Dear design office,

We supply distribution boards to house builders and want our own single-pole miniature circuit breaker for final circuits. Please plan for 2,000,000 a year.

The rating is 40 A, curve C, 230/400 V AC, 50 Hz, with 6 kA breaking capacity to IEC 60898-1. Either end may be fed. It must trip even if someone holds the toggle, and its front must show what the contacts are doing, not just the toggle.

It goes on a 35 mm top-hat rail (EN 60715, 35 wide, 7.5 deep, 1 mm lips), side by side with others. It takes one 18 mm module and fits behind DIN 43880 cover plates with their 45 mm fronts. Our wire trunking leaves 105 mm along the breaker, and the door closes 85 mm from the rail's front face. Fitters must be able to take it off the rail without a tool.

Both ends must accept 10 to 25 mm² copper conductors, and also our 12-way comb bars, whose pins are 4 wide, 1.5 thick and 11.5 long at 17.8 mm pitch. Terminals are tightened to 2.5 N m with a size 2 cross tip or a 5.5 mm blade. Live metal must be out of a finger's reach.

Switching should need no more than 20 N of thumb force, and the toggle must survive 30 N against either stop. Boards are packed full and run warm, so keep the loss at 40 A below 4.5 W.

We aim for a factory cost of €1.80, tested. We are an ordinary low-voltage switchgear maker with moulding, press, winding and assembly lines. We buy from the usual turners, die casters, platers, screw and spring makers, powder-metal works, sheet-metal shops and printers.

Our trainers and the test house want to see inside, so please deliver the design as a cutaway: switched off, on its side, with the cover laid next to it.

Regards,
Product management, distribution boards

The designer's answer:

**What 40 A in one module demands**

- Curve C: no instant trip at 5 times rated current (200 A), a sure one at 10 times (400 A). I aim at 7 times, 280 A.
- Overload: hold at 1.13 times rated current, trip at 1.45 times.
- Arc: the crest of 230 V is 325 V, and the arc voltage must exceed it.
- Terminals: 2.5 N m on an M5 screw gives about 2.5 / (0.2 × 0.005) = 2,500 N.

**Fitting the current path into 15 mm**

1. *One flat layer.* Two 1.5 mm side walls leave 15 of the 18. Two layers with a 1.5 mm wall between them would get 6.75 each, and a coil for 40 A is 13 across. So the main groups lie side by side in one layer: terminals at the ends, toggle and latch in front, arc stack behind, magnet and bimetal on either side. Nearly everything can then be laid in from above.

2. *Case.* It is two melamine shells, hot-pressed. Polyamide shells would be tougher, but they soften beside hot terminals and arcs. Melamine does not melt, and it is a cheap resin for the two largest pieces.

3. *Copper mainly where current flows all day.* The series path is far terminal, braid, bimetal, braid, moving contact, fixed contact, coil, near terminal. The arc runner, yoke and splitter plates are coppered DC01 steel, since the runner carries current only during a fault. Solid silver composite is limited to one 4 × 4 × 1 tip. The cost aim decides this.

**Closing firmly, opening even when held**

4. *Latched linkage.* The toggle swings 96° and pushes a wire link against a pawl on the carrier. A tooth on the trip lever stops the pawl from turning, so the carrier turns 30° and closes the contacts. If the tooth withdraws, the pawl folds and the carrier opens with the toggle still held. A link straight to the carrier would save the pawl and trip lever, but a held toggle would then hold the contacts shut.

5. *One spring opens and presses.* The opening spring pulls 21 N when on, at about 4 mm from the contact's hinge. The tip is about 22 mm away: 21 × 4 / 22 ≈ 3.8 N of contact force. The link carries about 19 N and stops 22° past dead centre, so 19 × 4.7 × sin 22° ≈ 33 N mm holds the toggle on, against about 6 from its return spring.

6. *Hot levers.* Carrier and trip lever are PEI, because they sit beside the arc and the bimetal. The cooler levers are PBT or polyamide.

7. *True indication.* A signal lever follows the pin on the carrier and swings a red flag behind the window, whatever the toggle does.

**Two ways to trip**

8. *Overload.* A 0.7 mm bimetal, 32 long and tapering from 7 to 5 wide, carries the current itself and pulls the trip lever through a wire. I estimate 1.06 mm of bow at 1.13 times rated current and 1.75 at 1.45 times, with the latch to be set to free between 1.3 and 1.5. An M3 screw tilts its foot to calibrate it.

9. *Short circuit.* A coil of 2.75 turns gives 280 × 2.75 = 770 ampere-turns. An iron bar swings 6° inside it onto a fixed pole, and its hook strikes the trip lever. A plunger that also knocks the contact open would cut the fault sooner, but it adds a guide tube and a striker. The brief sets no let-through limit, so cost decides for the bar.

**Putting out 6 kA**

10. *Thirteen plates.* They split the arc into 14, at about 25 V each: 350 V, only 8% above the 325 V crest and on a rule of thumb. The 6 kA test must show that thirteen are enough; if not, the stack needs more plates. Eleven plates would give 300 V. The plates are 0.8 thick at 1.8 pitch. Gas leaves through three slots in the rear face, away from the user, and a partition keeps it from the near terminal.

**Terminals for combs and 25 mm²**

11. *Fixed cage, moving saddle.* A rising cage would have to travel about 7 mm for a 25 mm² conductor and would flex the coil's solid tail each time. Here the cage stays still, so coil and braid are welded straight to it. The screw drives a saddle whose jaws close from 8.3 to 0.5.

12. *Comb pitch.* Modules stand at 18, comb pins at 17.8. Over 12 ways the end pins are 11 × 0.2 / 2 = 1.1 mm off centre. A 7 mm mouth leaves a 4 mm pin 1.5 each way.

**Holding the rail**

13. *Moulded slide.* A fixed hook takes one lip and a sprung catch the other. Two thin straps run round the corner to a thumb grip on the end face. A straight steel slide would be stronger, but it ends down by the rail, where it takes a screwdriver to reach it.

**How each family is made at two million a year**

- Shells: hot-pressed, with 0.5° draft and openings at the parting.
- Levers, toggle, flag, slide, window: injection-moulded. The carrier is moulded round its pawl pin.
- Contacts, yoke, runner, bimetal, plates, saddles, cages: stamped from strip, so each keeps one thickness.
- Armature, pole, contact tip: pressed powder, sintered.
- Coil, links, springs: wound or bent from wire.
- Terminal screws and nuts: cold-headed.
- Fibre strips: die-cut. Seal: poured epoxy.
- Bought: ISO 2338 pins, tubular brass rivets, M3 calibration screw and nut, copper rope for the braids.

**Assembly, from the base upwards**

1. Stake and braze the nuts into the cages. Braze tip and yoke to the fixed contact and the pole to the yoke; weld the coil, with the armature through it, to the contact and the near cage.
2. In a jig, weld the bimetal to the runner, and the braids to bimetal, far cage and moving contact. Fit screws and saddles to both cages.
3. Press the fibre strips onto the plates and stake them.
4. Lay pins, magnetic group, armature spring, window, flag, signal lever and carrier into the base.
5. Add the thermal group, calibration screw, arc stack, opening spring and pawl.
6. Add toggle and trip lever with their springs, then both links and the rail slide.
7. Rivet the cover on, calibrate, lock and seal the screw, test.

For the cutaway, cover and rivets lie beside the open base.

**Check against the brief**

- 18 mm module, 45 mm front: met at nominal size, 18 and 45, with nothing to spare, so I let the shells' tolerances on both run downwards only.
- 105 mm trunking: met, 91 over the slide's grip.
- 85 mm door: met, 73.4 with the toggle at mid-swing.
- Rail: met. The recess is 35.4, and the rear stands 5.5 behind the rail's front face, so a 7.5 deep rail leaves 2 to the mounting plate.
- Removal without a tool: not met between trunking, and to be tested again once changed. The catch reaches 1.4 behind a centred lip and draws back 2, but trunking 105 apart leaves a thumb only about 8 beside the grip, which is too narrow for it. Before release the slide needs a grip that fingers can reach from the front. How they get hold of it has to be worked out: the grip ends 1 behind the shoulder, and a tab standing in front of the shoulder would meet the cover plate. The model still has the thumb grip on the end face.
- Conductors and comb: met for comb pins, solid and stranded wire, with 7 × 7 mouths; stranded 25 mm² is about 6.4 across. Fine-stranded 25 mm² can be wider than 7 and is to be tested.
- Terminal torque and drivers: recess drawn for both; torque to be tested.
- Finger safety: to be tested. Live metal lies 4.3 deep in the mouths and 3.1 deep behind the screw holes.
- Thumb force: met by calculation. Even the full link force at the full crank gives (19 × 4.7 + 6) / 11 ≈ 9 N.
- 30 N on the toggle: to be tested. At its very tip, 30 × 7.9 over an 8 × 2.6 neck gives about 26 MPa, low for glass-filled polyamide; the melamine axle and stops are not worked out.
- Loss: estimated 3.6 W, to be tested. The bimetal takes 40² × 1.22 mΩ ≈ 2 W and the coil 0.7 W.
- Either end fed: met, one series path.
- Trip with toggle held: met by the linkage; to be proved on samples.
- True indication: to be tested. The flag follows the carrier, not the contact itself, so what it shows with a welded contact must be proved.
- Curve C: to be tested. Estimated armature torque is 18 N mm at 5 times and 44 at 10 times rated current, against a 24.5 N mm spring.
- 6 kA and the rest of IEC 60898-1: to be tested.
- €1.80: not costed; parts, assembly and testing must be priced before release. A steel arc runner and plates, one small silver tip, melamine shells and identical terminals serve it.

**Trade-offs and open points**

- The contacts open 5 mm, and the air paths over opening spring and armature are about 4.8 and 4.2. I would like 5.5 at 400 V; the impulse test must decide, and any of the three that fails it must be lengthened before release.
- The latch is drawn 1 mm deep, but tilt under load may leave only 0.2 to 0.6. This stays open: shock and endurance tests must show that it holds, or the tooth must bite deeper or the carrier be guided more closely.
- The contact braid's loop is tight, about 2.4 inside, because the base has no more depth. Its flex life needs testing.
- The magnet only unlatches, so a fault lasts longer than with a striker.
- Calibration bends the steel runner, so the screw can only be set inwards.

design.py (build123d, millimetres) builds the pieces and their assembly, and ends with product, the parts list, where each made piece names the folder of its shop programs. Its other words: bodies: what moves as one, the first standing still; joins: how the copies of a body hold; joints: a tree, each at 0 in the pose drawn; after: joints that move first; stops: copies that meet at the end of a range; loops: pins that close a linkage; followers: pushed along until they touch; springs: their two ends; order: each copy with the way it comes from, and how far; show: about six seconds of the product at work; along: threaded on before the wire is fixed; beside: lies by the product; pushed: stays until it is moved on; in_place: wound, tied or threaded where it sits; limbs: a latch, tab or flap that bends as part of its piece; yearly: how many are made in a year; spec: the ratings, loads, sizes and flows of such a product; tools: tool points with their payload; harnesses: wires and cables with their ends, holds and runs, cut to length. Part 1 of 2:

FILE: design.py
"""Single-pole miniature circuit breaker, curve C 40 A, for a 35 mm rail. It lies on its side, opened and switched off."""
from functools import cache
from math import acos, atan2, degrees, sqrt

from build123d import *


# Case, DIN 43880: x = 0 is the floor of the rail seat, the toggle looks to -x.
WIDTH, END, NOSE = 18, 45, 22.5
FRONT, SHOULDER, REAR = -64, -44, 5.5
WALL, RIB, DRAFT, PLAY = 1.5, 1.4, 0.5, 0.2
MID = WIDTH / 2
SEAT, HOOK, LIP_SLOT = 17.7, 16.1, 1.3  # rail EN 60715 TH35
BACK, NEAR_WALL, TRACK_Z, TRACK_X, TRACK_END = -2.55, -42.6, 3.1, 3.8, -41.5
TONGUES = [((BACK + 0.02, -1.25, -24, 22), 13), ((-55, -46, 0.1 - NOSE, WALL - NOSE - 0.1), 10)]  # overlap the cover
NOSE_RIVET, RIVETS = (-60.5, 19), [(-40.3, 27.9), (-40.3, -27.9), (-5.2, 35), (-5.2, -35)]
RIVET_D, RIVET_L, NOSE_RIVET_L, RIVET_HEAD = 2, 13, 17, (3.2, 0.3)
RIVET_SINK, RIVET_BOSS, SLEEVE_D, SLEEVE_L = 3.5, 6.8, 4.5, 3  # the rivets by the terminals are sunk, and sleeved across the joint
PARTITION, VENTS, VENT_W = -26.1, (-40.2, -36.8, -33.4), 2  # the wall between arc gas and near terminal; the outlets in the rear face
WINDOW, WINDOW_H, WINDOW_LIP = (3.4, 6.9), 6, 1
PIN_D, PIN_L, SHORT_PIN_L, PIN_Z, ANCHOR_END, LEAD_IN = 2, 14, 8, 2, 3.7, 0.6
BORE, PIN_SEAT = PIN_D + 0.15, PIN_D + 0.1
BOSS_D, POST_D, PEG_D, AXLE_TOP = 4.8, 2.4, 2, 11.5


def polar(radius, angle):
    return Vector(radius, 0).rotate(Axis.Z, angle)


def bearing(vector):
    return degrees(atan2(vector.Y, vector.X))


# Mechanism: toggle, link and latched pawl turn the carrier 30 degrees; the toggle stops 22 past dead centre.
# The contacts open 5 and meet after 20 degrees; of the rest, 4 take up the play of the joints and 6 are overtravel.
# Points on a lever are given from that lever's own axis.
TOGGLE, PIVOT, SIGNAL, FLAG = Vector(-60, -12.5), Vector(-43.5, 11.5), Vector(-59, 12.3), Vector(-51.5, 0.8)
SWING, DRUM_R, DRUM_ROOM, NECK, AXLE_D = 96, 5.5, 13.2, 2.6, 4
LEVER_OFF = 180 + SWING / 2
CRANK, TOGGLE_PEG, TOGGLE_ANCHOR = polar(4.7, 149), polar(5.3, 0), polar(7.6, 55)
PAWL, PAWL_EYE, LATCH_ANGLE = Vector(-9.3, 0), polar(3.5, -69), -51
PAWL_R, LATCH_DEPTH, TRIP, PAWL_SWING = 6.5, 1, 15, 76.9  # under load the carrier tilts and the latch bites about 0.4
RESET = 12  # switched off, the link draws the pawl so many degrees clear of the tooth: 0.64 of travel against 0.42 of play
CARRIER_POST, TRIP_PEG, THERMAL_EYE, THERMAL_SLOT = polar(6.5, 102), polar(8.5, -35), Vector(6.3, 2), (-5, 50)
LATCH_PEG, LATCH_PARK, TOGGLE_PARK, PARK_D = polar(4.7, 30), polar(4.3, 122), polar(4.8, 20), 1.2  # spring pegs
SPRING_EYE, SPRING_FOOT = Vector(-3.7, -4.3), Vector(-50.4, -9.5)
KNOB, PAWL_REST, SHIELD = polar(6.3, -74), PAWL + PAWL_EYE + polar(2.9, -159), (-20, 20)
TRIP_SHIELD_END = 10  # the arc shields end short of the braid
CARRIER_R, STOP_R, STOP_FINGER = 10.5, 8.3, (65, 83)  # the braid leaves the carrier between its shield and this finger
BLADE, BLADE_TOP, FLAG_HUB = (8.1, 9.4), 13.5, 6  # of the flag
LOW_Z, CARRIER_Z, FINGER_Z, LATCH_Z, DRUM_Z = (1.7, 3.6), (4.5, 6.5), (3.8, 5.8), (12, 14), (5, 14)
ARM_T, LINK_D, LINK_BORE, THERMAL_D, LINK_Z, LINK_BEND = 1.5, 1.6, 1.7, 1, 15.6, 1.6
ARM_Z = MID - ARM_T / 2
LINK = PIVOT + PAWL + PAWL_EYE - TOGGLE - CRANK
LINK_PATH = [(0, 0, -6.5), (0, 0, 0), (LINK.length, 0, 0), (LINK.length, 0, LATCH_Z[0] - LINK_Z)]
THERMAL_L, THERMAL_PULL = 9, 2.2  # the link stays at the bimetal and the trip lever has the lost motion
THERMAL_PATH = [(0, 0, -3.5), (0, 0, 0), (0, THERMAL_L, 0), (0, THERMAL_L, WALL - LINK_Z)]

# Magnetic release: at about 7 times the rated current the armature overcomes its spring, runs free for 4 degrees and frees the latch
COIL, COIL_WIRE, COIL_R, COIL_PITCH, COIL_TURNS, COIL_BEND = Vector(-37.75, -14.5, MID), 2.5, 5.25, 3, 2.75, 4
TAIL_Z, TAIL_RUN, TAIL_L, TAIL_ANGLE, TAIL_FLAT, FAR_TAIL = 6, 9, 16, 45, 10, 5.5
TAIL, TAIL_WAY, TAIL_GATE = Location((COIL.X + COIL_R, COIL.Y - TAIL_RUN), TAIL_ANGLE - 90), 5.6, (6.2, 8.5)  # where it crosses the partition
ARMATURE, ARMATURE_T, STROKE = Vector(-38, -20.3), 5, 6  # the stroke is in degrees
RETURN_POST, RETURN_ANCHOR = Vector(-51.5, -16.05), polar(4.6, 247)
ARMATURE_HOOK, HOOK_T, LEDGE = (-5.9, -3.7), 2, (-3.3, 1.5)
POLE_FACE = [(3.1, 9), (0.8, 12.8), (0.8, 18.3)]  # tip, knee and end: the working gap slants into the coil
POLE_SHOULDER = 13.8  # clears the coil's last turn

# Strips stand on edge; a path is the middle line, as x, y and the radius there.
STRIP_T, STRIP_W, YOKE_T, BIMETAL_T = 1, 6, 1.2, 0.7
STRIP_Z = MID - STRIP_W / 2
FIXED_PATH = [(-35.5, -1), (-35.5, 4.8, 1.5), (-26.5, 4.8, 1.5), (-23, 7.5, 1.5), (-20.5, 3, 1.5), (-29.3, -0.6, 1.5), (-29.3, -23)]
WELD_TAB = (4.2, 3.4)
YOKE_X, YOKE_W, YOKE_BACK, YOKE_EAR = -30.4, 11, (-18, -5.5), 1.5
YOKE_FOOT, YOKE_TOE = ARMATURE.Y - 3.5, -34  # the foot ends short of the armature's hub, so that the iron saturates late
YOKE_PATH = [(YOKE_X, -1.6), (YOKE_X, YOKE_FOOT, 1.6), (YOKE_TOE, YOKE_FOOT)]
RUNNER_PATH = [(-3.1, -23), (-3.1, 3.5, 3), (-13, 16, 3), (-23.5, 16, 1.2), (-23.5, 20, 1.2), (-13, 22.7, 3), (-5, 23.4, 1.2), (-5, 29.5)]
BIMETAL_L, BIMETAL_W, BIMETAL_LAP, BIMETAL_BOW = 32, 7, 6, 4.2  # the bow is in degrees, at 1.45 times the rated current; 2.5 at 1.13
TIP, TIP_SIZE = (-30, 5.8, MID), (4, 1, 4)
ADJUSTER_Y, ADJUSTER_D, ADJUSTER_L, NUT_X, NUT_T = 27.2, 3, 6, -1.8, 2.4
ADJUSTER_END, SEAL_D = RUNNER_PATH[-1][0] + STRIP_T / 2 + ADJUSTER_L, ADJUSTER_D + 2 * PLAY

# Arc stack
PLATES, PLATE_PITCH, PLATE_T, PLATE_L, PLATE_H = 13, 1.8, 0.8, 22, 11
STACK = Vector(-16.4, -12, MID)
COMB_Y, COMB_Z = STACK.Y - (PLATE_L + RIB + PLAY) / 2, 4.4
FIBRE_L, FIBRE_W, FIBRE_T, TAB_W, TAB_HEAD = 24, 7, 0.5, 1.2, (1.6, 0.3)

# Terminals, for comb pins and conductors to 25 mm2
TERMINAL_Y, CAGE_X, CAGE_L, CAGE_H, CAGE_W, CAGE_T = 35.5, -26, 17, 11, 8, 2
SCREW_D, SCREW_PITCH, SCREW_L, HEAD_D, HEAD_H, CLAMP = 5, 0.8, 16, 7.8, 3.5, 7.8  # the jaws close from 8.3 to 0.5
CROSS, SLOT, RECESS_DEPTH = (1, 5), (5.8, 1.1), 2.5  # for a size 2 cross tip (ISO 8764) or a 1 x 5.5 blade
RECESS = [(1.6, HEAD_H), (1.15, HEAD_H - RECESS_DEPTH), (0, HEAD_H - RECESS_DEPTH - 0.4)]  # the cone in its middle
CAGE_LIP = (1.2, 0.6)  # staked over the nut
BLOCK_W, BLOCK_T, FOOT_W = CAGE_H - 2 * CAGE_T - 0.1, 5, 6  # the nut and the saddle's foot, inside the cage
BAY, MOUTH, SILL = (31.3, 41.1), (-18, -11), MID - CAGE_H / 2 + CAGE_T  # the IP2X finger enters the 7 x 7 mouth by 2.3
REBATE_X, REBATE_Y = (SHOULDER + WALL, MOUTH[0] - WALL), 43  # the cover overlaps the far end wall
SADDLE_X, SADDLE_T, SADDLE_W, SADDLE_STEP, DRIVER_D = -40.9, 1, 9.2, 4, 6.2
SADDLE_L = HEAD_H + SCREW_L + 2 * SADDLE_T + 0.1
SCREW_X = SADDLE_X + SADDLE_L - SADDLE_T - SCREW_L
SADDLE_PATH = [(0.5, -4), (0.5, 4.7, 1.1), (SADDLE_L - 0.5, 4.7, 1.1), (SADDLE_L - 0.5, -4)]
CAGE_TOP, CAGE_FLOOR = (CAGE_H - CAGE_T) / 2, CAGE_L - CAGE_T / 2

# Braids: bare soft copper rope of 6 mm2, 3.8 across, twisted from seven bunches of 225 wires 0.07
AMPS, BUNCHES, BUNCH_MM2, BUNCH_D = 40, 7, 0.86, 1.2
WELD_PAD, WELD_PAD_T = 4, 1.6  # each end is compacted to a solid square pad
CONTACT_BRAID_L, TERMINAL_BRAID_L = 16, 12  # free between the pads
CONTACT_LOOP, TERMINAL_LOOP = (-30, 19, 4), (-9.5, 29, 14.5)  # one hangs under the contact, the other arches to the cage
LUG, LUG_W, LUG_ANGLE = Vector(3.6, 4.5), 4.2, 15  # the weld under the moving contact, near its axis, where it travels least
BIMETAL_WELD = 20.5  # from the foot; it sets the heated length, and stands beside the runner's nose, not behind it
CAGE_WELD, CAGE_WELD_ANGLE = Vector(-13.5, 34, MID + CAGE_H / 2), -35
FENCE_X, FENCE_Y, BRAID_RECESS = -23.7, (16, 20), 0.3

# Rail slide
SLIDE_H, RELEASE, CATCH_END, GRIP, GRIP_Y = 11.6, 2, -33, (-43, -24), -44.4
STRAP_T, STRAP_R, STRAP_GAP = 0.7, 9, 8
GUIDE_X, GUIDE_Y, GRIP_GUIDE = 1.5, (-30, -19.2), -43.6  # tongues of catch and grip, which run in grooves of both shells
SLIDE_SPRING_X, SLIDE_SPRING_L = 2.3, CATCH_END - TRACK_END

# Springs: wire and outside diameter
OPENING_SPRING, SLIDE_SPRING = (0.7, 4.2), (0.35, 2.8)
OPENING = PIVOT + SPRING_EYE - SPRING_FOOT
CRADLE = Location(SPRING_FOOT + OPENING.normalized() * (PIN_D + OPENING_SPRING[0]) / 2, bearing(OPENING))  # of the pin that it hooks on


def torsion(wire, radius, turns, hand, low, high):
    """Sizes of a torsion spring whose legs bear on two pegs, each given as its place and radius."""
    angles, legs = [], []
    for (peg, peg_r), side in ((low, hand), (high, -hand)):
        reach = radius + wire / 2 + peg_r
        angles.append(bearing(peg) + side * degrees(acos(reach / peg.length)))
        legs.append(sqrt(peg.length ** 2 - reach ** 2) + 1.2)
    return {"wire": wire, "radius": radius, "hand": hand, "pitch": 1.2 * wire, "start": angles[0], "legs": legs,
            "wind": 360 * turns + hand * (angles[1] - angles[0]) % 360}


TOGGLE_SPRING = torsion(0.4, 3.7, 4, -1, (TOGGLE_ANCHOR, PEG_D / 2), (TOGGLE_PEG, 0.8))
LATCH_SPRING = torsion(0.4, 2.6, 3, 1, (CARRIER_POST, POST_D / 2), (LATCH_PEG, 0.8))
ARMATURE_SPRING = torsion(0.9, 2.3, 5, 1, (RETURN_ANCHOR, PEG_D / 2), (ARMATURE + LEDGE - RETURN_POST, 0))


def outline(*points):
    """A face through these corners; a third number is the corner's radius."""
    with BuildSketch() as sketch:
        with BuildLine():
            FilletPolyline([p[:2] for p in points], radius=[sum(p[2:]) for p in points], close=True)
        make_face()
    return sketch.sketch


def band(path, width):
    """A face of even width along a path."""
    with BuildSketch() as sketch:
        with BuildLine():
            FilletPolyline([p[:2] for p in path], radius=[p[2] for p in path[1:-1]])
        trace(line_width=width)
    return sketch.sketch


def disc(centre, diameter):
    with BuildSketch() as sketch, Locations(centre):
        Circle(diameter / 2)
    return sketch.sketch


def pad(x0, x1, y0, y1):
    with BuildSketch() as sketch, Locations(((x0 + x1) / 2, (y0 + y1) / 2)):
        Rectangle(abs(x1 - x0), abs(y1 - y0))
    return sketch.sketch


def bar(start, end, width):
    run = Vector(end) - Vector(start)
    with BuildSketch() as sketch, Locations(Vector(start) + run / 2):
        SlotCenterToCenter(run.length, width, bearing(run))
    return sketch.sketch


def sector(inner, outer, start, end):
    with BuildSketch() as sketch:
        with BuildLine():
            CenterArc((0, 0), (inner + outer) / 2, start, end - start)
        trace(line_width=outer - inner)
    return sketch.sketch


def prism(face, root, tip, taper=DRAFT):
    """A face extruded from one height to another, narrowing by the draft."""
    plane = Plane((0, 0, root), z_dir=(0, 0, tip - root))
    with BuildPart() as part:
        with BuildSketch(Plane.XY.offset(root)):
            add(face)
        extrude(amount=abs(tip - root), dir=plane.z_dir)
        if taper:
            draft([f for f in part.faces() if abs(f.normal_at().Z) < 0.5], plane, taper)
    return part.part


def cone(centre, diameter, root, tip):
    """A lead-in of 45 degrees."""
    return prism(disc(centre, diameter), root, tip, 45)


@cache
def shell():
    """What base and cover share, with the outer face on z = 0. A pocket is a face and its floor, a rib a face and its top."""
    plan = outline((SHOULDER, -END), (3, -END, 1), (REAR, -41.2), (REAR, -29), (3, -26), (3, -SEAT), (0, -SEAT), (0, SEAT),
                   (LIP_SLOT, SEAT), (LIP_SLOT, HOOK), (REAR, HOOK, 1), (REAR, 29), (3, END, 1), (SHOULDER, END, 1), (SHOULDER, NOSE),
                   (FRONT, NOSE, 1), (FRONT, 0.3 - NOSE, 3), (-57, 0.3 - NOSE), (-56.5, -NOSE), (SHOULDER, -NOSE))
    plan += disc(TOGGLE, DRUM_ROOM + 2 * RIB)
    front, shoulder, nose, bay = FRONT + WALL, SHOULDER + WALL, NOSE - WALL, BAY[0] - RIB
    boss_x, boss_y, behind = RIVETS[0][0] + RIVET_BOSS / 2 + PLAY, RIVETS[0][1] - RIVET_BOSS / 2, PARTITION - RIB
    chamber = outline((front, -nose, 1.5), (shoulder, -nose), (shoulder, -boss_y), (boss_x, -boss_y), (boss_x, -bay), (-30, -bay),
                      (-26.2, PARTITION), (BACK, PARTITION), (BACK, 22.5), (NUT_X - RIB, 23.5), (NUT_X - RIB, bay), (boss_x, bay),
                      (boss_x, boss_y, 3), (shoulder, boss_y), (shoulder, nose), (-57.8, nose, 1), (-57.8, 16.3, 2.7), (front, 16.3, 1))
    apex = TOGGLE + (NECK / 2 / polar(1, SWING / 2).Y, 0)
    lever_gap = outline(*[tuple(p) for p in (apex, apex + polar(16, LEVER_OFF - SWING), apex + polar(16, LEVER_OFF))])
    step, bed, cage_end = GRIP[1] + PLAY, STRAP_T + 0.1 - END, CAGE_X + CAGE_L + PLAY
    track = outline((-46, NEAR_WALL), (-46, -47), (-3.2, -47), (-3.2, -43.7), (-1, -43.7), (0.9, TRACK_END), (TRACK_X, TRACK_END),
                    (TRACK_X, -30), (7, -30), (7, -17), (0, -17), (0, bed, STRAP_R), (step, bed), (step, NEAR_WALL))
    duct = outline((-7, -25), (-7, -30), (-1.65, -32.7, 3), (-1.65, -36.5), (1, -39), (1, behind), (BACK - PLAY, behind), (BACK - PLAY, -25))
    pockets = [(chamber, WALL), (disc(TOGGLE, DRUM_ROOM), WALL), (track, TRACK_Z),
               (pad(0, GUIDE_X + PLAY, GUIDE_Y[0] - RELEASE, GUIDE_Y[1]), WALL),  # guides the rail catch and stops it both ways
               (pad(shoulder, step, GRIP_GUIDE - PLAY, NEAR_WALL), WALL),  # holds the grip against the case
               (lever_gap, DRUM_Z[0] - PLAY),  # its flanks are the toggle's stops
               (pad(FRONT - 1, front + 1, *WINDOW), MID - WINDOW_H / 2),
               (pad(0.3, REAR - RIB, SEAT + RIB, 23.1), WALL),  # core in the rail hook
               (outline((0.5, 31.5, 1), (3.6, 31.5, 1), (1.7, END - WALL), (BACK, END - WALL), (BACK, 39), (0.5, 36)), WALL),
               (duct, MID - STRAP_GAP / 2),  # arc gas passes the near rivet and leaves between the straps, away from the terminal
               *[(pad(3, 7, y, y + VENT_W), 6.5) for y in VENTS],
               (outline((-29, -31.9), (-24.6, behind), (cage_end - PLAY, behind), (cage_end - PLAY, -31.9)), 5),  # for the conductor's end
               (pad(NUT_X - 0.1, NUT_X + NUT_T + 0.03, ADJUSTER_Y - 2.85, ADJUSTER_Y + 2.85), 5.7)]
    ribs = [(outline((-32.3, 4.2), (-32.3, -1.2), (-30.2, -1.2), (-30.2, 1), (-27.5, 2.5), (-27.5, 4.2)), MID),
            (pad(-5.5, -2, COMB_Y - RIB / 2, COMB_Y + RIB / 2), MID),
            *[(bar((-28.5, y), (-4, y), RIB), COMB_Z) for y in (COMB_Y, 2 * STACK.Y - COMB_Y)]]
    for side in (1, -1):  # terminal bays
        inner, outer, lip = side * BAY[0], side * BAY[1], side * (TERMINAL_Y + CAGE_W / 2 + PLAY)
        cage_stop = CAGE_X - CAGE_LIP[0] - 0.1
        pockets += [(pad(SADDLE_X - 0.05, cage_end, inner, outer), WALL), (pad(*MOUTH, lip, side * (END + 1)), SILL)]
        ribs += [(pad(CAGE_X, -21, lip, outer + side), SILL), (pad(-14, -8, lip, outer + side), SILL),
                 (pad(cage_stop - RIB, cage_stop, side * 34, outer + side), 4.8)]
    pockets.append((pad(-25, -12, bay - 1, BAY[0] + 1), SILL))
    with BuildPart() as part:
        add([prism(plan, WALL, MID), prism(plan, WALL, 0)])
        add([prism(face, MID, floor) for face, floor in pockets], mode=Mode.SUBTRACT)
        add([prism(face, WALL, top) for face, top in ribs])
        for rivet, sink in [(NOSE_RIVET, WALL)] + [(rivet, RIVET_SINK) for rivet in RIVETS]:
            add([prism(disc(rivet, RIVET_D + PLAY), MID, 0), prism(disc(rivet, RIVET_HEAD[0] + 0.3), 0, sink)], mode=Mode.SUBTRACT)
        with BuildSketch(Plane.YZ.offset(SHOULDER)), Locations((TERMINAL_Y, MID), (-TERMINAL_Y, MID)):
            Circle((DRIVER_D + PLAY) / 2)  # screwdriver holes
        extrude(amount=SADDLE_X - SHOULDER, mode=Mode.SUBTRACT)
        with BuildSketch(Plane.YZ.offset(REAR)), Locations((ADJUSTER_Y, MID)):
            Circle(SEAL_D / 2)
        extrude(amount=-10, mode=Mode.SUBTRACT)
    return part.part


def seats(play):
    """The ribs on which the strips, the stack and the cages lie; those of the cover stay short by the play."""
    strip, rim, deep = STRIP_Z - play, STRIP_Z + 1.2, MID - PLATE_H / 2 - play
    lips = band([(-8, 9.7), RUNNER_PATH[2], (-21.5, 16)], 3 * RIB)  # they pinch the runner, which carries the bimetal
    groove = band([RUNNER_PATH[1][:2], RUNNER_PATH[2], RUNNER_PATH[3][:2]], STRIP_T + 0.06)
    ribs = [(pad(-29.8, -28.5, -23, -3), strip), (pad(-34, -26, 4.1, 5.5), strip),
            (pad(-4.3, -2, -23.5, 3), strip), (bar((-4, 4.6), (-8.5, 10.3), RIB), strip),
            *[(bar((-29, STACK.Y + y), (-4, STACK.Y + y), RIB), deep) for y in (-8, 8)],
            *[(pad(x, x + RIB, side * (BAY[0] - 1), side * (BAY[1] + 1)), deep) for x in (-23, -14) for side in (1, -1)]]
    return [prism(face, WALL, top) for face, top in ribs] + [prism(lips, WALL, rim) - prism(groove, rim, strip)]


def make_base():
    guide, tooth = PIVOT + THERMAL_EYE + (0, THERMAL_L), prism(pad(-0.45, 0.45, -0.6, 0.6), COMB_Z, COMB_Z + 1.2, 5)
    stop, anchor, screen_top = ARMATURE.X + ARMATURE_HOOK[0] - RIB / 2, TOGGLE + TOGGLE_ANCHOR, LATCH_Z[0] - 0.3
    screen = [(-52.5, -12.3), (-45.6, -12.3, 2.5), (-45.6, -4.5, 2), (stop, -2, 2), (stop, 5.9, 1.7), (-40.7, 5.9)]
    bosses = [(PIVOT, CARRIER_Z[0] - 0.1), (ARMATURE, MID - ARMATURE_T / 2 - 0.1)]
    low, high = ANCHOR_END - SHORT_PIN_L - 0.05, ANCHOR_END + 0.05
    cradle = outline(*[(x, y, 1.3) for x, y in ((-2.4, low - 1.3), (2.4, low - 1.3), (2.4, high + 1.2), (-2.4, high + 1.2))])
    cradle_slots = [(pad(-BORE / 2, BORE / 2, low, high), MID - PIN_D / 2), (pad(-3, 3, -2.25, 2.25), 6.5), (pad(-3, 3, 0, 6), MID + PIN_D)]
    posts = [(disc(TOGGLE, AXLE_D), AXLE_TOP), (disc(SIGNAL, POST_D), AXLE_TOP), (disc(FLAG, POST_D), FLAG_HUB + 0.6),  # axles
             (disc(RETURN_POST, 3.3), 10.5), (disc(RETURN_POST + RETURN_ANCHOR, PEG_D), 4.5), (disc(anchor, PEG_D), 7.5),  # spring seats
             (Pos(PIVOT) * sector(STOP_R, CARRIER_R + 0.3, STOP_FINGER[1], 96), CARRIER_Z[1]),  # carrier stop
             (bar(*[(FENCE_X, y) for y in FENCE_Y], RIB), STRIP_Z - PLAY),  # keeps the braid off the runner, which would shunt the bimetal
             (pad(YOKE_X - 2, YOKE_X - YOKE_T / 2 - 0.1, -22, -3), 4.5),  # holds the yoke against the magnet's pull
             (pad(ARMATURE.X, YOKE_X - 1, PARTITION, YOKE_FOOT - YOKE_T / 2 - 0.1), 4.5),  # and its foot
             (band(screen, RIB), screen_top), (bar((-41.6, 5.5), (-38.5, 2.5), RIB), 7.7),  # armature stop, which insulates it from the contact
             (outline((-48.6, -15.5, 0.7), (-45.2, -10.5, 0.3), (-45.2, -17.8, 0.7)), MID),  # its gusset
             (TAIL * pad(*TAIL_GATE, 0.2 - TAIL_WAY / 2, TAIL_WAY / 2 - 0.2), MID + TAIL_Z - 0.7),  # shuts the partition under the coil's tail
             (Pos(PIVOT) * sector(9.3, 9.3 + RIB, 95, 128), 7), (bar((-32, 8), (-21, 15.8), RIB), 3.8),  # barriers
             (bar((-9.5, 15), (-6, 10.5), RIB), 7), (bar((-6.5, 19), (-2, 14.5), RIB), 7),
             (Pos(guide) * (pad(-5.5, 2.6, -2, 4) - pad(-0.7, 0.7, -THERMAL_D / 2, THERMAL_PULL + THERMAL_D / 2))
              - disc(RIVETS[0], SLEEVE_D) - disc(PIVOT, 2 * (CARRIER_R + PLAY)), 6.5),  # thermal link's guide
             (pad(-34.8, -24, 26, 29.9), 12), (pad(-21, -12.5, 28.5, 29.9), 11)]  # heat screens
    hollows = [(pad(-33.3, -30, 25, 28.4), 12, WALL), (pad(-28, -25.4, 25, 28.4), 12, 10), (pad(*REBATE_X, REBATE_Y, END + 1), MID, SILL),
               (disc(RETURN_POST, 1.4), 10.5, 10.1), *[(disc(rivet, SLEEVE_D + 0.15), MID, MID - SLEEVE_L - PLAY) for rivet in RIVETS],
               *[(disc(mark, 2), MID, MID - PLAY) for mark in ((-8, 42), (1.8, -43.3))]]  # ejector marks
    with BuildPart() as part:
        add(shell())
        add(seats(0))
        add([prism(face, WALL, top) for face, top in posts] + [prism(disc(centre, BOSS_D), WALL, top) for centre, top in bosses])
        add(cone(anchor, PEG_D - 0.12, 7.5, 7.5 + LEAD_IN))
        add(CRADLE * prism(cradle, WALL, 13))  # its high end screens the spring's pin from the coil
        add([CRADLE * prism(face, 13, floor) for face, floor in cradle_slots], mode=Mode.SUBTRACT)
        add([prism(pad(*sides), MID, top) for sides, top in TONGUES])
        add([prism(*hollow) for hollow in hollows], mode=Mode.SUBTRACT)
        add([prism(disc(centre, PIN_SEAT), top, PIN_Z, 0) for centre, top in bosses], mode=Mode.SUBTRACT)
        with Locations((STACK.X, COMB_Y)), GridLocations(PLATE_PITCH, 0, PLATES - 1, 1):  # comb behind the gaps of the stack
            add(tooth)
    return part.part


def make_cover():
    ceiling, keep = WIDTH - WALL, LATCH_Z[1] + PLAY
    bosses = [(PIVOT, keep), (ARMATURE, MID + ARMATURE_T / 2 + PLAY)]
    keepers = [*[(disc(centre, BOSS_D), low) for centre, low in bosses], (disc(SIGNAL, BOSS_D), keep),
               (disc(TOGGLE + polar(4.6, 320), PEG_D), keep), (disc(TOGGLE, AXLE_D + 0.3), AXLE_TOP + PLAY),  # the toggle's second bearing
               (Pos(FLAG) * sector(BLADE[0] - 0.8, BLADE[1] + 0.6, 135, 185), BLADE_TOP + PLAY),
               (CRADLE * bar((0, -1.2), (0, 2.5), RIB), MID + PIN_D + 0.5)]
    ways = [(TAIL * pad(4, TAIL_L + 1, -TAIL_WAY / 2, TAIL_WAY / 2), MID + TAIL_Z + 0.8),  # for the coil's tail and the braid
            (band([(-9.2, 27), (-9.6, 33, 5), (-16, 35)], 5.4), ceiling + BRAID_RECESS),
            (Pos(TOGGLE + CRANK) * bar((0, 0), LINK / 3, LINK_D + 4 * PLAY), ceiling)]  # for the link, switched off
    with BuildPart() as part:
        add([solid.mirror(Plane.XY.offset(MID)) for solid in (shell(), *seats(PLAY))])
        add([prism(face, MID, top) for face, top in ways], mode=Mode.SUBTRACT)
        add(prism(pad(REBATE_X[0] + 0.1, REBATE_X[1] - 0.1, REBATE_Y + 0.1, END - 0.1), MID, SILL + PLAY))
        add([prism(disc(rivet, SLEEVE_D) - disc(rivet, RIVET_D + PLAY), MID, MID - SLEEVE_L) for rivet in RIVETS])
        add([prism(pad(x0 - 0.3, x1 + 0.05, y0 - 0.3, y1 + 0.3), MID, top + PLAY) for (x0, x1, y0, y1), top in TONGUES], mode=Mode.SUBTRACT)
        add([prism(face, ceiling, low) for face, low in keepers])
        for centre, low in bosses:
            add(prism(disc(centre, PIN_SEAT), low, PIN_Z + PIN_L + PLAY, 0), mode=Mode.SUBTRACT)
            add(cone(centre, PIN_SEAT + 2 * LEAD_IN, low, low + LEAD_IN + PLAY), mode=Mode.SUBTRACT)
    return part.part


def make_window():
    """A clear pane in front of the flag; its lips straddle the front wall."""
    (y0, y1), lip, outside, inside = WINDOW, WINDOW_LIP, FRONT - 0.05, FRONT + WALL + 0.05
    with BuildPart() as part:
        with BuildSketch(mode=Mode.PRIVATE) as plan:
            add(pad(outside - lip, inside + lip, y0 - lip, y1 + lip))
            add([pad(outside, inside, y0 - lip, y0 + 0.05), pad(outside, inside, y1 - 0.05, y1 + lip)], mode=Mode.SUBTRACT)
        for way in (1, -1):
            add(prism(plan.sketch, 0, way * (WINDOW_H - PLAY) / 2))
    return part.part


def make_seal():  # resin over the calibration screw
    return prism(disc((0, 0), SEAL_D), 0, REAR - PLAY - ADJUSTER_END, 0)


def slide_window():
    """The room between the two straps of the rail slide, through which the conductor passes."""
    return Plane.XZ * prism(pad(-22, 6, -STRAP_GAP / 2, STRAP_GAP / 2), 48, -CATCH_END)


def make_rail_slide():
    """A thumb slides the grip towards the front; two thin straps flex round the corner and draw the catch back."""
    inner, outer, half, (tip, end) = NEAR_WALL - 0.05, TRACK_X - PLAY, STRAP_T / 2, GRIP
    with BuildPart() as part:
        with BuildSketch(mode=Mode.PRIVATE) as plan:
            add(band([(end, half - END), (PLAY + half, half - END, STRAP_R + half), (PLAY + half, CATCH_END)], STRAP_T))
            add(outline((tip, inner), (tip, -END - 1), (tip + RIB, -END - 1), (tip + 2, GRIP_Y), (end - 2.2, GRIP_Y), (end - 2, -END),
                        (end, -END), (end, inner)))  # grip
            add(outline((PLAY, CATCH_END), (outer, CATCH_END), (outer, -SEAT - 0.1), (LIP_SLOT + 0.5, -HOOK), (LIP_SLOT, -HOOK),
                        (LIP_SLOT, -SEAT), (PLAY, -SEAT)))  # catch for the rail
            add(band([(0.7, -34.7), (outer - 0.5, -35.8, 1), (outer - 0.5, -39)], 1))  # toe
        for way in (1, -1):
            add(prism(plan.sketch, 0, way * SLIDE_H / 2))
            for tongue in (pad(PLAY, GUIDE_X, *GUIDE_Y), pad(tip + RELEASE + 1, end, GRIP_GUIDE, inner)):
                add(prism(tongue, 0, way * (MID - WALL - PLAY)))
        add(slide_window(), mode=Mode.SUBTRACT)
        add(Plane.XZ * prism(disc((SLIDE_SPRING_X, 0), 1.9), -0.5 - CATCH_END, 2.5 - CATCH_END))  # spring seat
        with BuildSketch(Plane.XZ.offset(-GRIP_Y - 0.2)):
            with Locations((-35.5, 0)), GridLocations(2.2, 2.6, 4, 3):
                Circle(0.65)
        extrude(amount=0.9, taper=10)
        with BuildSketch(Plane.YZ.offset(outer)):
            with Locations((-25.7, 0)), GridLocations(4.4, 0, 3, 1):
                RectangleRounded(3.4, 9, 1)
        extrude(amount=-2, mode=Mode.SUBTRACT)
    return part.part


def socket(axle):
    """The bore that runs on one of the base's drafted axles."""
    return prism(disc((0, 0), axle + PLAY), WALL, AXLE_TOP)


def make_toggle():
    low, top = DRUM_Z
    grip = bar(polar(10, LEVER_OFF), polar(11.6, LEVER_OFF), 3.6)
    flutes = [Rot(Z=LEVER_OFF) * disc((x, y), 0.7) for x in (10.2, 11.4) for y in (-1.9, 1.9)]
    with BuildPart() as part:
        add(prism(disc((0, 0), 2 * DRUM_R) + disc(CRANK, 3.5) + disc(TOGGLE_PEG, 1.6) + disc(polar(5.3, 290), 1.6), low, top))
        add(prism(bar(polar(5, LEVER_OFF), polar(10, LEVER_OFF), NECK), low, WIDTH - low))
        for face, tip in ((grip, WIDTH - 1), (grip, 1), (disc((0, 0), 6.2), WALL + 0.1), (disc(TOGGLE_PEG, 1.6), 3)):
            add(prism(face, low, tip))
        add(prism(disc(TOGGLE_PARK, PARK_D), low, WALL + 0.1))  # keeps the spring wound until the base's peg takes its leg
        add(prism(disc((0, 0), 6.2), top, top + 0.5))
        add([socket(AXLE_D), prism(disc((0, 0), AXLE_D + 0.5), top + 0.5, AXLE_TOP)], mode=Mode.SUBTRACT)
        for start, end in ((175, 305), (335, 470)):
            add(prism(sector(3.2, 4.4, start, end), top, low + 2.5), mode=Mode.SUBTRACT)
        add(prism(disc(CRANK, LINK_BORE), top, 8, 0), mode=Mode.SUBTRACT)
        for root, tip in ((WIDTH - 1, 11), (1, 4.5)):
            add(prism(disc(polar(11.4, LEVER_OFF), 1.6), root, tip), mode=Mode.SUBTRACT)  # for a tie bar or a locking clip
            add([prism(flute, root, low) for flute in flutes], mode=Mode.SUBTRACT)
    return part.part


def make_carrier():
    (low, top), skirt, web = CARRIER_Z, disc((0, 0), 7.2), STOP_R - 0.5
    with BuildPart() as part:
        with BuildSketch(Plane.XY.offset(low)):
            add(skirt)
            add(bar((0, 0), PAWL, 5))
            add(bar((0, 0), CARRIER_POST, 3))
            add(bar(PAWL, PAWL_REST, POST_D))
            add(sector(2, CARRIER_R, *SHIELD))
            fillet(vertices().group_by(SortBy.DISTANCE)[0], 0.6)  # roots of the arms
        extrude(amount=top - low)
        with BuildSketch(Plane.XY.offset(FINGER_Z[0])):  # stop finger and its web, sunk under the braid's weld
            add([sector(3, CARRIER_R, *STOP_FINGER), sector(3, web, STOP_FINGER[0], bearing(CARRIER_POST))])
            fillet(vertices().sort_by_distance(polar(web, STOP_FINGER[1]))[0], STOP_R - web)
        extrude(amount=FINGER_Z[1] - FINGER_Z[0])
        add(prism(sector(2.4, 4, SHIELD[1], STOP_FINGER[0]), top, FINGER_Z[1], 0), mode=Mode.SUBTRACT)  # the skirt is sunk likewise
        for face in (disc((0, 0), 4.6), disc(PAWL, 4.6), sector(9, CARRIER_R, *SHIELD)):  # hubs and arc shield
            add(prism(face, top, ARM_Z - 0.1))
        add(prism(skirt - disc((0, 0), BOSS_D + 0.1), low, WALL + PLAY))  # runs on the base's boss and keeps the carrier square
        add([prism(disc(CARRIER_POST, POST_D), top, LATCH_Z[1] - LEAD_IN), prism(disc(PAWL_REST, PEG_D), top, LATCH_Z[1] - 0.5)])
        add(cone(CARRIER_POST, POST_D - 0.14, LATCH_Z[1] - LEAD_IN, LATCH_Z[1]))
        add(prism(disc((0, 0), BORE), low, MID, 0), mode=Mode.SUBTRACT)
        add(prism(disc(PAWL, PIN_D), low, MID, 0), mode=Mode.SUBTRACT)  # the pawl pin is moulded in
    return part.part


def make_pawl():
    low, top = LATCH_Z
    with BuildPart() as part:
        with BuildSketch(Plane.XY.offset(low)):
            Circle(2.4)
            add(bar((0, 0), PAWL_EYE, 3.6))
            add(Rot(Z=LATCH_ANGLE - RESET) * outline((0, 0), (0, -2), (PAWL_R - 0.5, -2), (PAWL_R, -0.8), (PAWL_R, 0)))
        extrude(amount=top - low)
        add(prism(disc((0, 0), 4.4), low, ARM_Z + ARM_T + 0.1))
        add(prism(disc((0, 0), 3.9), top, WIDTH - WALL - PLAY))
        add(prism(disc((0, 0), BORE), MID, WIDTH, 0), mode=Mode.SUBTRACT)
        add(prism(disc(PAWL_EYE, LINK_BORE), low, top, 0), mode=Mode.SUBTRACT)
    return part.part


def make_trip_lever():
    low, top = LATCH_Z
    flank = PAWL_R - LATCH_DEPTH
    with BuildPart() as part:
        with BuildSketch(Plane.XY.offset(low)):
            Circle(2.5)
            add(sector(1.5, 9.6, -55, 65))
            add(sector(1.5, 6.5, -125, 75))
            add(Rot(Z=121.5) * band([(1, -1), (5.3, 0, 1.5), (9, 0)], 2))  # rests on the carrier's post
            add(Pos(PAWL) * Rot(Z=LATCH_ANGLE) * pad(flank, 8.8, 0, 6))  # tooth
            add(band([(-2.3, -4.7), (-5, -8.3, 3), (-6, -16)], 1.8))  # finger; the case has no port for a release to act on it
        extrude(amount=top - low)
        add(prism(disc((0, 0), 4.3), low, ARM_Z + ARM_T + 0.1))
        add(prism(disc(TRIP_PEG, PEG_D), low, MID - 0.8))
        add(prism(sector(8.3, 9.6, bearing(TRIP_PEG), TRIP_SHIELD_END), low, 10.6))  # arc shield
        add(prism(disc(LATCH_PEG, 1.6), low, 10.6))  # the spring bears here, far from the fixed contact
        add(prism(disc(LATCH_PARK, PARK_D), low, ARM_Z + ARM_T + 0.15))  # keeps it wound until the carrier's post takes its leg
        add(prism(sector(8.3, 9.6, -55, 65), top, top + 0.7))
        add(prism(disc((0, 0), BORE), MID, top, 0), mode=Mode.SUBTRACT)
        add(prism(sector(5.9, 7.9, *THERMAL_SLOT), low, top, 0), mode=Mode.SUBTRACT)  # the thermal link pulls at its end when switched on
    return part.part


def fork(angle, length, slot, root):
    """A forked arm along an angle; its slot is open at the tip."""
    half = slot / 2 + 1.2
    return Rot(Z=angle) * (outline((0, -1.8), (length, -half, 0.5), (length, half, 0.5), (0, 1.8)) - bar((root, 0), (length + 2, 0), slot))


def make_signal_lever():
    """Follows the pawl pin and swings the flag."""
    low, top = LOW_Z
    horns = [bar((0, 0), polar(4.7, 33), 2.2), bar((0, 0), polar(3.5, -122), 2.2)]
    with BuildPart() as part:
        with BuildSketch(Plane.XY.offset(low)):
            Circle(2.4)
            add([fork(bearing(PIVOT + PAWL - SIGNAL), 9, BORE, 5.9), bar((0, 0), KNOB, 1.2), disc(KNOB, 2.6), *horns])
        extrude(amount=top - low)
        add(prism(disc((0, 0), BOSS_D), top, LATCH_Z[1]))
        for horn in horns:
            add(prism(horn, top, 12))
        add([socket(POST_D), prism(disc((0, 0), POST_D + 0.4), LATCH_Z[1], AXLE_TOP)], mode=Mode.SUBTRACT)
    return part.part


def make_flag():
    low, top = LOW_Z
    with BuildPart() as part:
        with BuildSketch(Plane.XY.offset(low)):
            Circle(2.5)
            add([fork(bearing(SIGNAL + KNOB - FLAG), 8.7, 2.8, 7), sector(2, BLADE[1], 165, 189), sector(2, 7.5, 180, 225)])
        extrude(amount=top - low)
        add([prism(sector(*BLADE, 165, 189), top, BLADE_TOP), prism(disc((0, 0), BOSS_D), top, FLAG_HUB)])
        add(socket(POST_D), mode=Mode.SUBTRACT)
    return part.part


def make_moving_contact():
    """Hinged on the pawl pin; the slot round the main pin gives the overtravel. The braid is welded under the lug on its back."""
    half = LUG_W / 2
    lug = [LUG + Vector(p).rotate(Axis.Z, LUG_ANGLE) for p in ((half, -1.9), (half, half), (-half, half), (-half, -1.3))]
    with BuildPart() as part:
        with BuildSketch():
            add(outline((-12, -2.7, 2.6), (-5.7, -2.7, 0.8), (-5.7, -6.3, 1.9), (-1.7, -6.3, 1.9), (-1.7, -3.6, 0.7), (3, -3.6, 3),
                        (9.5, -0.1, 4), (15.8, -0.2, 2.5), (17.3, 5, 0.8), (15.3, 6, 0.8), (11, 4.2, 4),
                        *[(p.X, p.Y, 0.8) for p in lug], (-12, 2.7, 2.6)))
            add([disc(PAWL, PIN_D + 0.1), bar((0, -0.1), (0, -1.3), PIN_D + PLAY), disc(SPRING_EYE, 1.3)], mode=Mode.SUBTRACT)
        extrude(amount=ARM_T)
    return part.part


def make_armature():
    """Swings inside the coil until it lies on the pole; its hook strikes the trip lever."""
    tip, knee, end = (tuple(Vector(point).rotate(Axis.Z, STROKE))[:2] for point in POLE_FACE)
    (back, face), nape = ARMATURE_HOOK, (-2.6, knee[1])
    with BuildPart() as part:
        with BuildSketch():
            add(outline((LEDGE[0], -2.6, 1.5), (2.6, -2.6, 1.5), (2.6, 3, 1), (*tip, 1), knee, nape, (-2, LEDGE[1]), (*LEDGE, 0.4)))
            Circle(PIN_SEAT / 2, mode=Mode.SUBTRACT)
        extrude(amount=ARMATURE_T / 2, both=True)
        with BuildSketch():
            add(outline(nape, knee, (*end, 1), (face, 20.9, 1), (face, 24.9, 0.5), (back, 24.9, 1), (back, 19.5, 1), (-3, 16.5, 1)))
        extrude(amount=HOOK_T / 2, both=True)
    return part.part


def make_pole():
    """Brazed to the yoke; it reaches into the coil's far end and stops the armature."""
    (tip, knee, end), seat = POLE_FACE, YOKE_X - YOKE_T / 2 - ARMATURE.X
    with BuildPart() as part:
        with BuildSketch():
            add(outline((*tip, 0.8), (tip[0], POLE_SHOULDER, 0.5), (seat, POLE_SHOULDER, 0.3), (seat, end[1], 0.3), (*end, 0.3), (*knee, 1)))
        extrude(amount=ARMATURE_T / 2, both=True)
    return part.part


def make_fixed_contact():
    x, y = FIXED_PATH[0]
    with BuildPart() as part:
        add(prism(band(FIXED_PATH, STRIP_T), 0, STRIP_W, 0))
        add(prism(pad(x - STRIP_T / 2, x + STRIP_T / 2, y, y + WELD_TAB[0]), STRIP_W, STRIP_W + WELD_TAB[1], 0))
    return part.part


def make_yoke():
    with BuildPart() as part:
        add(prism(band(YOKE_PATH, YOKE_T), 0, YOKE_W, 0))
        add(prism(pad(YOKE_X - YOKE_T / 2, YOKE_X + YOKE_T / 2, *YOKE_BACK), YOKE_W, YOKE_W + YOKE_EAR, 0))
    return part.part


def make_arc_runner():
    return prism(band(RUNNER_PATH, STRIP_T), 0, STRIP_W, 0)


def make_bimetal():
    with BuildPart() as part:
        with BuildSketch():
            add(outline((0, -BIMETAL_W / 2, 0.5), (BIMETAL_L, -1.5, 0.5), (BIMETAL_L, BIMETAL_W / 2, 0.5), (0, BIMETAL_W / 2, 0.5)))
        extrude(amount=BIMETAL_T)
    return part.part


def make_contact_tip():
    with BuildPart() as part:
        Box(*TIP_SIZE)
        fillet(part.edges().filter_by(Axis.Y), 0.5)
    return part.part


def cage_path(overhang):
    """The middle line of the cage, whose legs reach so far past the nut."""
    return [(-overhang, CAGE_TOP), (CAGE_FLOOR, CAGE_TOP, 2.6), (CAGE_FLOOR, -CAGE_TOP, 2.6), (-overhang, -CAGE_TOP)]


def make_cage(overhang=CAGE_LIP[0], staked=True):
    """The ends of the legs are staked over the nut and take the screw's thrust."""
    with BuildPart() as part:
        with BuildSketch(Plane.XZ):
            add(band(cage_path(overhang), CAGE_T))
            if staked:
                with Locations((-overhang / 2, 0)), GridLocations(0, CAGE_H - 2 * CAGE_T - CAGE_LIP[1], 1, 2):
                    Rectangle(*CAGE_LIP)
        extrude(amount=CAGE_W / 2, both=True)
        if staked:
            with BuildSketch(Plane.XZ), Locations((CAGE_L, 0)), GridLocations(0, CAGE_H, 1, 2):
                RegularPolygon(2.7, 4)  # creases in the bends
            extrude(amount=0.5, both=True, mode=Mode.SUBTRACT)
    return part.part


def make_terminal_nut():  # closes the cage
    with BuildPart() as part:
        with BuildSketch():
            RectangleRounded(BLOCK_W, CAGE_W, 0.5)
            Circle(SCREW_D / 2, mode=Mode.SUBTRACT)
        extrude(amount=BLOCK_T)
    return part.part


def make_saddle():
    """Rides on the screw: its inner leg clamps the conductor and its back shuts the mouth behind it."""
    with BuildPart() as part:
        add(prism(band(SADDLE_PATH, SADDLE_T), -FOOT_W / 2, FOOT_W / 2, 0))
        add(prism(band([*SADDLE_PATH[:2], (SADDLE_STEP, SADDLE_PATH[1][1])], SADDLE_T), -SADDLE_W / 2, SADDLE_W / 2, 0))
        with BuildSketch(Plane.YZ):
            add(bar((0, 0), (-DRIVER_D, 0), DRIVER_D))
        extrude(amount=SADDLE_T, mode=Mode.SUBTRACT)
    return part.part


def make_terminal_screw():
    with BuildPart() as part:
        with BuildSketch(Plane.XZ):
            add(outline((0, -SCREW_L), (SCREW_D / 2 - 0.5, -SCREW_L), (SCREW_D / 2, 0.5 - SCREW_L), (SCREW_D / 2, 0, 0.2),
                        (HEAD_D / 2, 0, 0.3), (HEAD_D / 2, HEAD_H, 0.6), *RECESS))
        revolve()
        with BuildSketch(Plane.XY.offset(HEAD_H)):
            Rectangle(*CROSS)
            Rectangle(*SLOT)
        extrude(amount=-RECESS_DEPTH, mode=Mode.SUBTRACT)
    return part.part


def make_splitter_plate(head=TAB_HEAD):
    """The tabs are spread over the fibre strips."""
    end, edge, seat = PLATE_L / 2, PLATE_H / 2, PLATE_H / 2 - FIBRE_T
    gap, tab = FIBRE_W / 2 + 0.1, TAB_W / 2
    with BuildPart() as part:
        with BuildSketch():
            add(outline((-end, 0), (3, 0), (3, 0.7), (end, 3.2), (end, edge, 0.6), (gap, edge), (gap, seat), (tab, seat), (tab, edge),
                        (-tab, edge), (-tab, seat), (-gap, seat), (-gap, edge), (-end, edge, 1)))
            add(pad(-head[0] / 2, head[0] / 2, edge, edge + head[1]))
            mirror(about=Plane.XZ)
        extrude(amount=PLATE_T)
    return part.part


def make_fibre_strip():
    with BuildPart() as part:
        with BuildSketch():
            RectangleRounded(FIBRE_L, FIBRE_W, 0.5)
            with GridLocations(PLATE_PITCH, 0, PLATES, 1):
                Rectangle(PLATE_T + 0.05, TAB_W + 0.05, mode=Mode.SUBTRACT)
        extrude(amount=FIBRE_T)
    return part.part


def wire(path, diameter):
    with BuildPart() as part:
        with BuildSketch(Plane(path @ 0, z_dir=path % 0)):
            Circle(diameter / 2)
        sweep(path=path)
    return part.part


def winding(points, heading):
    """Tangent arcs through the points of a helix."""
    with BuildLine() as line:
        for pair in zip(points, points[1:]):
            heading = TangentArc(pair, tangent=heading) % 1
    return line.line


def make_link():
    return wire(FilletPolyline(LINK_PATH, radius=LINK_BEND).wire(), LINK_D)


def make_thermal_link():
    return wire(FilletPolyline(THERMAL_PATH, radius=LINK_BEND).wire(), THERMAL_D)


def make_coil():
    """Wound about y; the near tail is flattened where it is welded to the cage."""
    knee, way = Vector(COIL_R, -TAIL_RUN, TAIL_Z), polar(1, TAIL_ANGLE - 90)
    flat = Plane(knee + way * (TAIL_L - TAIL_FLAT), x_dir=(0, 0, 1), z_dir=way)
    neck = flat.offset(-1.2 * COIL_WIRE)
    turns = [Vector(COIL_R, COIL_PITCH * a / 360, 0).rotate(Axis.Y, a) for a in range(0, int(360 * COIL_TURNS) + 1, 45)]
    with BuildPart() as part:
        with BuildLine() as path:
            FilletPolyline(neck.origin, knee, (COIL_R, 0, TAIL_Z), turns[0], radius=COIL_BEND)
            add(winding(turns, (0, 0, -1)))
            bend = TangentArc(turns[-1], turns[-1] + (COIL_BEND, COIL_BEND), tangent=(1, 0, 0))
            Line(bend @ 1, bend @ 1 + (0, FAR_TAIL))
        add(wire(path.wire(), COIL_WIRE))
        with BuildSketch(neck):
            Circle(COIL_WIRE / 2)
        with BuildSketch(flat) as blade:
            RectangleRounded(0.4 * COIL_WIRE, 1.96 * COIL_WIRE, 0.2)
        loft()
        extrude(blade.sketch, TAIL_FLAT, dir=way)
    return part.part


def spring_points(wire, radius, hand, pitch, start, legs, wind):
    """The middle line of a torsion spring, from the tip of its lower leg to the tip of the upper."""
    steps = 2 * round(wind / 120)
    turns = [polar(radius, start + hand * wind * k / steps) + (0, 0, pitch * wind / 360 * k / steps) for k in range(steps + 1)]
    return [turns[0] + polar(legs[0], start - hand * 90), *turns, turns[-1] + polar(legs[1], start + hand * (wind + 90))]


def torsion_spring(sizes):
    first, *turns, last = spring_points(**sizes)
    with BuildLine() as path:
        Line(first, turns[0])
        add(winding(turns, turns[0] - first))
        Line(turns[-1], last)
    return wire(path.wire(), sizes["wire"])


def make_toggle_spring():
    return torsion_spring(TOGGLE_SPRING)


def make_latch_spring():
    return torsion_spring(LATCH_SPRING)


def make_armature_spring():
    return torsion_spring(ARMATURE_SPRING)


def coil_spring(wire, outer, length):
    return prism(disc((0, 0), outer) - disc((0, 0), outer - 2 * wire), 0, length, 0)


def make_opening_spring():
    wire_d, outer = OPENING_SPRING
    loop = (outer - wire_d) / 2
    with BuildPart() as part:
        add(Pos(Z=2 * loop - wire_d / 2) * coil_spring(wire_d, outer, OPENING.length - 4 * loop + wire_d))
        with Locations(Plane.XZ), Locations((0, loop), (0, OPENING.length - loop)):
            Torus(loop, 0.45 * wire_d)
        add(prism(pad(-outer, outer, -outer, outer), 0, OPENING.length, 0), mode=Mode.INTERSECT)
    return part.part

def make_slide_spring():
    return coil_spring(*SLIDE_SPRING, SLIDE_SPRING_L)


def make_pin(length=PIN_L):
    with BuildPart() as part:
        add(prism(disc((0, 0), PIN_D), 0, length, 0))
        chamfer(part.edges().filter_by(GeomType.CIRCLE), 0.2)
    return part.part


def make_rivet(length=RIVET_L):  # drawn before its tail is flared
    with BuildPart() as part:
        add([prism(disc((0, 0), RIVET_D), 0, -length, 0), prism(disc((0, 0), RIVET_HEAD[0]), 0, RIVET_HEAD[1], 0)])
        Hole(RIVET_D / 2 - RIVET_HEAD[1])
    return part.part


def make_calibration_screw():
    with BuildPart() as part:
        add(prism(disc((0, 0), ADJUSTER_D), 0, -ADJUSTER_L, 0))
        chamfer(part.edges().sort_by(Axis.Z)[0], 0.35)
        with BuildSketch():
            RegularPolygon(0.75, 6, major_radius=False)
        extrude(amount=-2, mode=Mode.SUBTRACT)
    return part.part


def make_nut():
    with BuildPart() as part:
        with BuildSketch():
            RegularPolygon(2.75, 6, major_radius=False)
            Circle(ADJUSTER_D / 2, mode=Mode.SUBTRACT)
        extrude(amount=NUT_T)
    return part.part


# Places
COVER_AT = Location((30, 0, WIDTH), (0, 180, 0))  # taken off and laid open with its rivets; Location() shuts the case
FOOT = Vector(RUNNER_PATH[5][:2])
FOOT_WAY = (Vector(RUNNER_PATH[6][:2]) - FOOT).normalized()
BIMETAL = Plane(FOOT + FOOT_WAY * BIMETAL_LAP + (0, 0, MID), x_dir=-FOOT_WAY, z_dir=FOOT_WAY.rotate(Axis.Z, 90)).offset(STRIP_T / 2)
FOOT_WELD_AT = BIMETAL.from_local_coords((WELD_PAD / 2, (WELD_PAD - BIMETAL_W) / 2, BIMETAL_T))
BIMETAL_WELD_AT = BIMETAL.from_local_coords((BIMETAL_WELD, (BIMETAL_W - WELD_PAD) / 2, 0))
TOGGLE_SPRING_AT, LATCH_SPRING_AT = TOGGLE + (0, 0, 1.8), PIVOT + (0, 0, 10.05)
ARMATURE_SPRING_AT = RETURN_POST + (0, 0, MID - spring_points(**ARMATURE_SPRING)[-1].Z)
SLIDE_SPRING_AT = Vector(SLIDE_SPRING_X, CATCH_END, MID)

if __name__ == "__main__":
    plate, fibre, cage, saddle, screw = make_splitter_plate(), make_fibre_strip(), make_cage(), make_saddle(), make_terminal_screw()
    pin, rivet, block = make_pin(), make_rivet(), make_terminal_nut()
    assembly = Compound(children=[
        Location() * make_base(),  # Base-1
        COVER_AT * make_cover(),  # Cover-1
        *[COVER_AT * Location((x, y, WIDTH - RIVET_HEAD[1])) * rivet for x, y in RIVETS],  # Rivet
        COVER_AT * Location((*NOSE_RIVET, WIDTH - RIVET_HEAD[1])) * make_rivet(NOSE_RIVET_L),  # Long rivet-1
        Location((0, 0, MID - PLAY / 2)) * make_window(),  # Window-1
        Location((0, 0, MID)) * make_rail_slide(),  # Rail slide-1
        Location(SLIDE_SPRING_AT, (90, 0, 0)) * make_slide_spring(),  # Slide spring-1
        Location(TOGGLE) * make_toggle(),  # Toggle-1
        Location(TOGGLE_SPRING_AT) * make_toggle_spring(),  # Toggle spring-1
        Location(TOGGLE + CRANK + (0, 0, LINK_Z), (0, 0, bearing(LINK))) * make_link(),  # Link-1
        *[Location(centre + (0, 0, PIN_Z)) * pin for centre in (PIVOT, PIVOT + PAWL, ARMATURE)],  # Pin
        CRADLE * Location((0, ANCHOR_END, MID), (90, 0, 0)) * make_pin(SHORT_PIN_L),  # Short pin-1
        Location(PIVOT) * make_carrier(),  # Carrier-1
        Location(PIVOT + (0, 0, ARM_Z)) * make_moving_contact(),  # Moving contact-1
        Location(PIVOT + PAWL) * make_pawl(),  # Pawl-1
        Location(PIVOT) * make_trip_lever(),  # Trip lever-1
        Location(LATCH_SPRING_AT) * make_latch_spring(),  # Latch spring-1
        Location(Plane(SPRING_FOOT + (0, 0, MID), x_dir=(0, 0, 1), z_dir=OPENING)) * make_opening_spring(),  # Opening spring-1
        Location(SIGNAL) * make_signal_lever(),  # Signal lever-1
        Location(FLAG) * make_flag(),  # Flag-1
        Location(PIVOT + THERMAL_EYE + (0, 0, LINK_Z)) * make_thermal_link(),  # Thermal link-1
        Location(COIL) * make_coil(),  # Coil-1
        Location((0, 0, WALL)) * make_yoke(),  # Yoke-1
        Location(ARMATURE + (0, 0, MID)) * make_armature(),  # Armature-1
        Location(ARMATURE + (0, 0, MID)) * make_pole(),  # Pole-1
        Location(ARMATURE_SPRING_AT) * make_armature_spring(),  # Armature spring-1
        Location((0, 0, STRIP_Z)) * make_fixed_contact(),  # Fixed contact-1
        Location(TIP) * make_contact_tip(),  # Contact tip-1
        Location((0, 0, STRIP_Z)) * make_arc_runner(),  # Arc runner-1
        Location(BIMETAL) * make_bimetal(),  # Bimetal-1
        Location((ADJUSTER_END, ADJUSTER_Y, MID), (0, 90, 0)) * make_calibration_screw(),  # Calibration screw-1
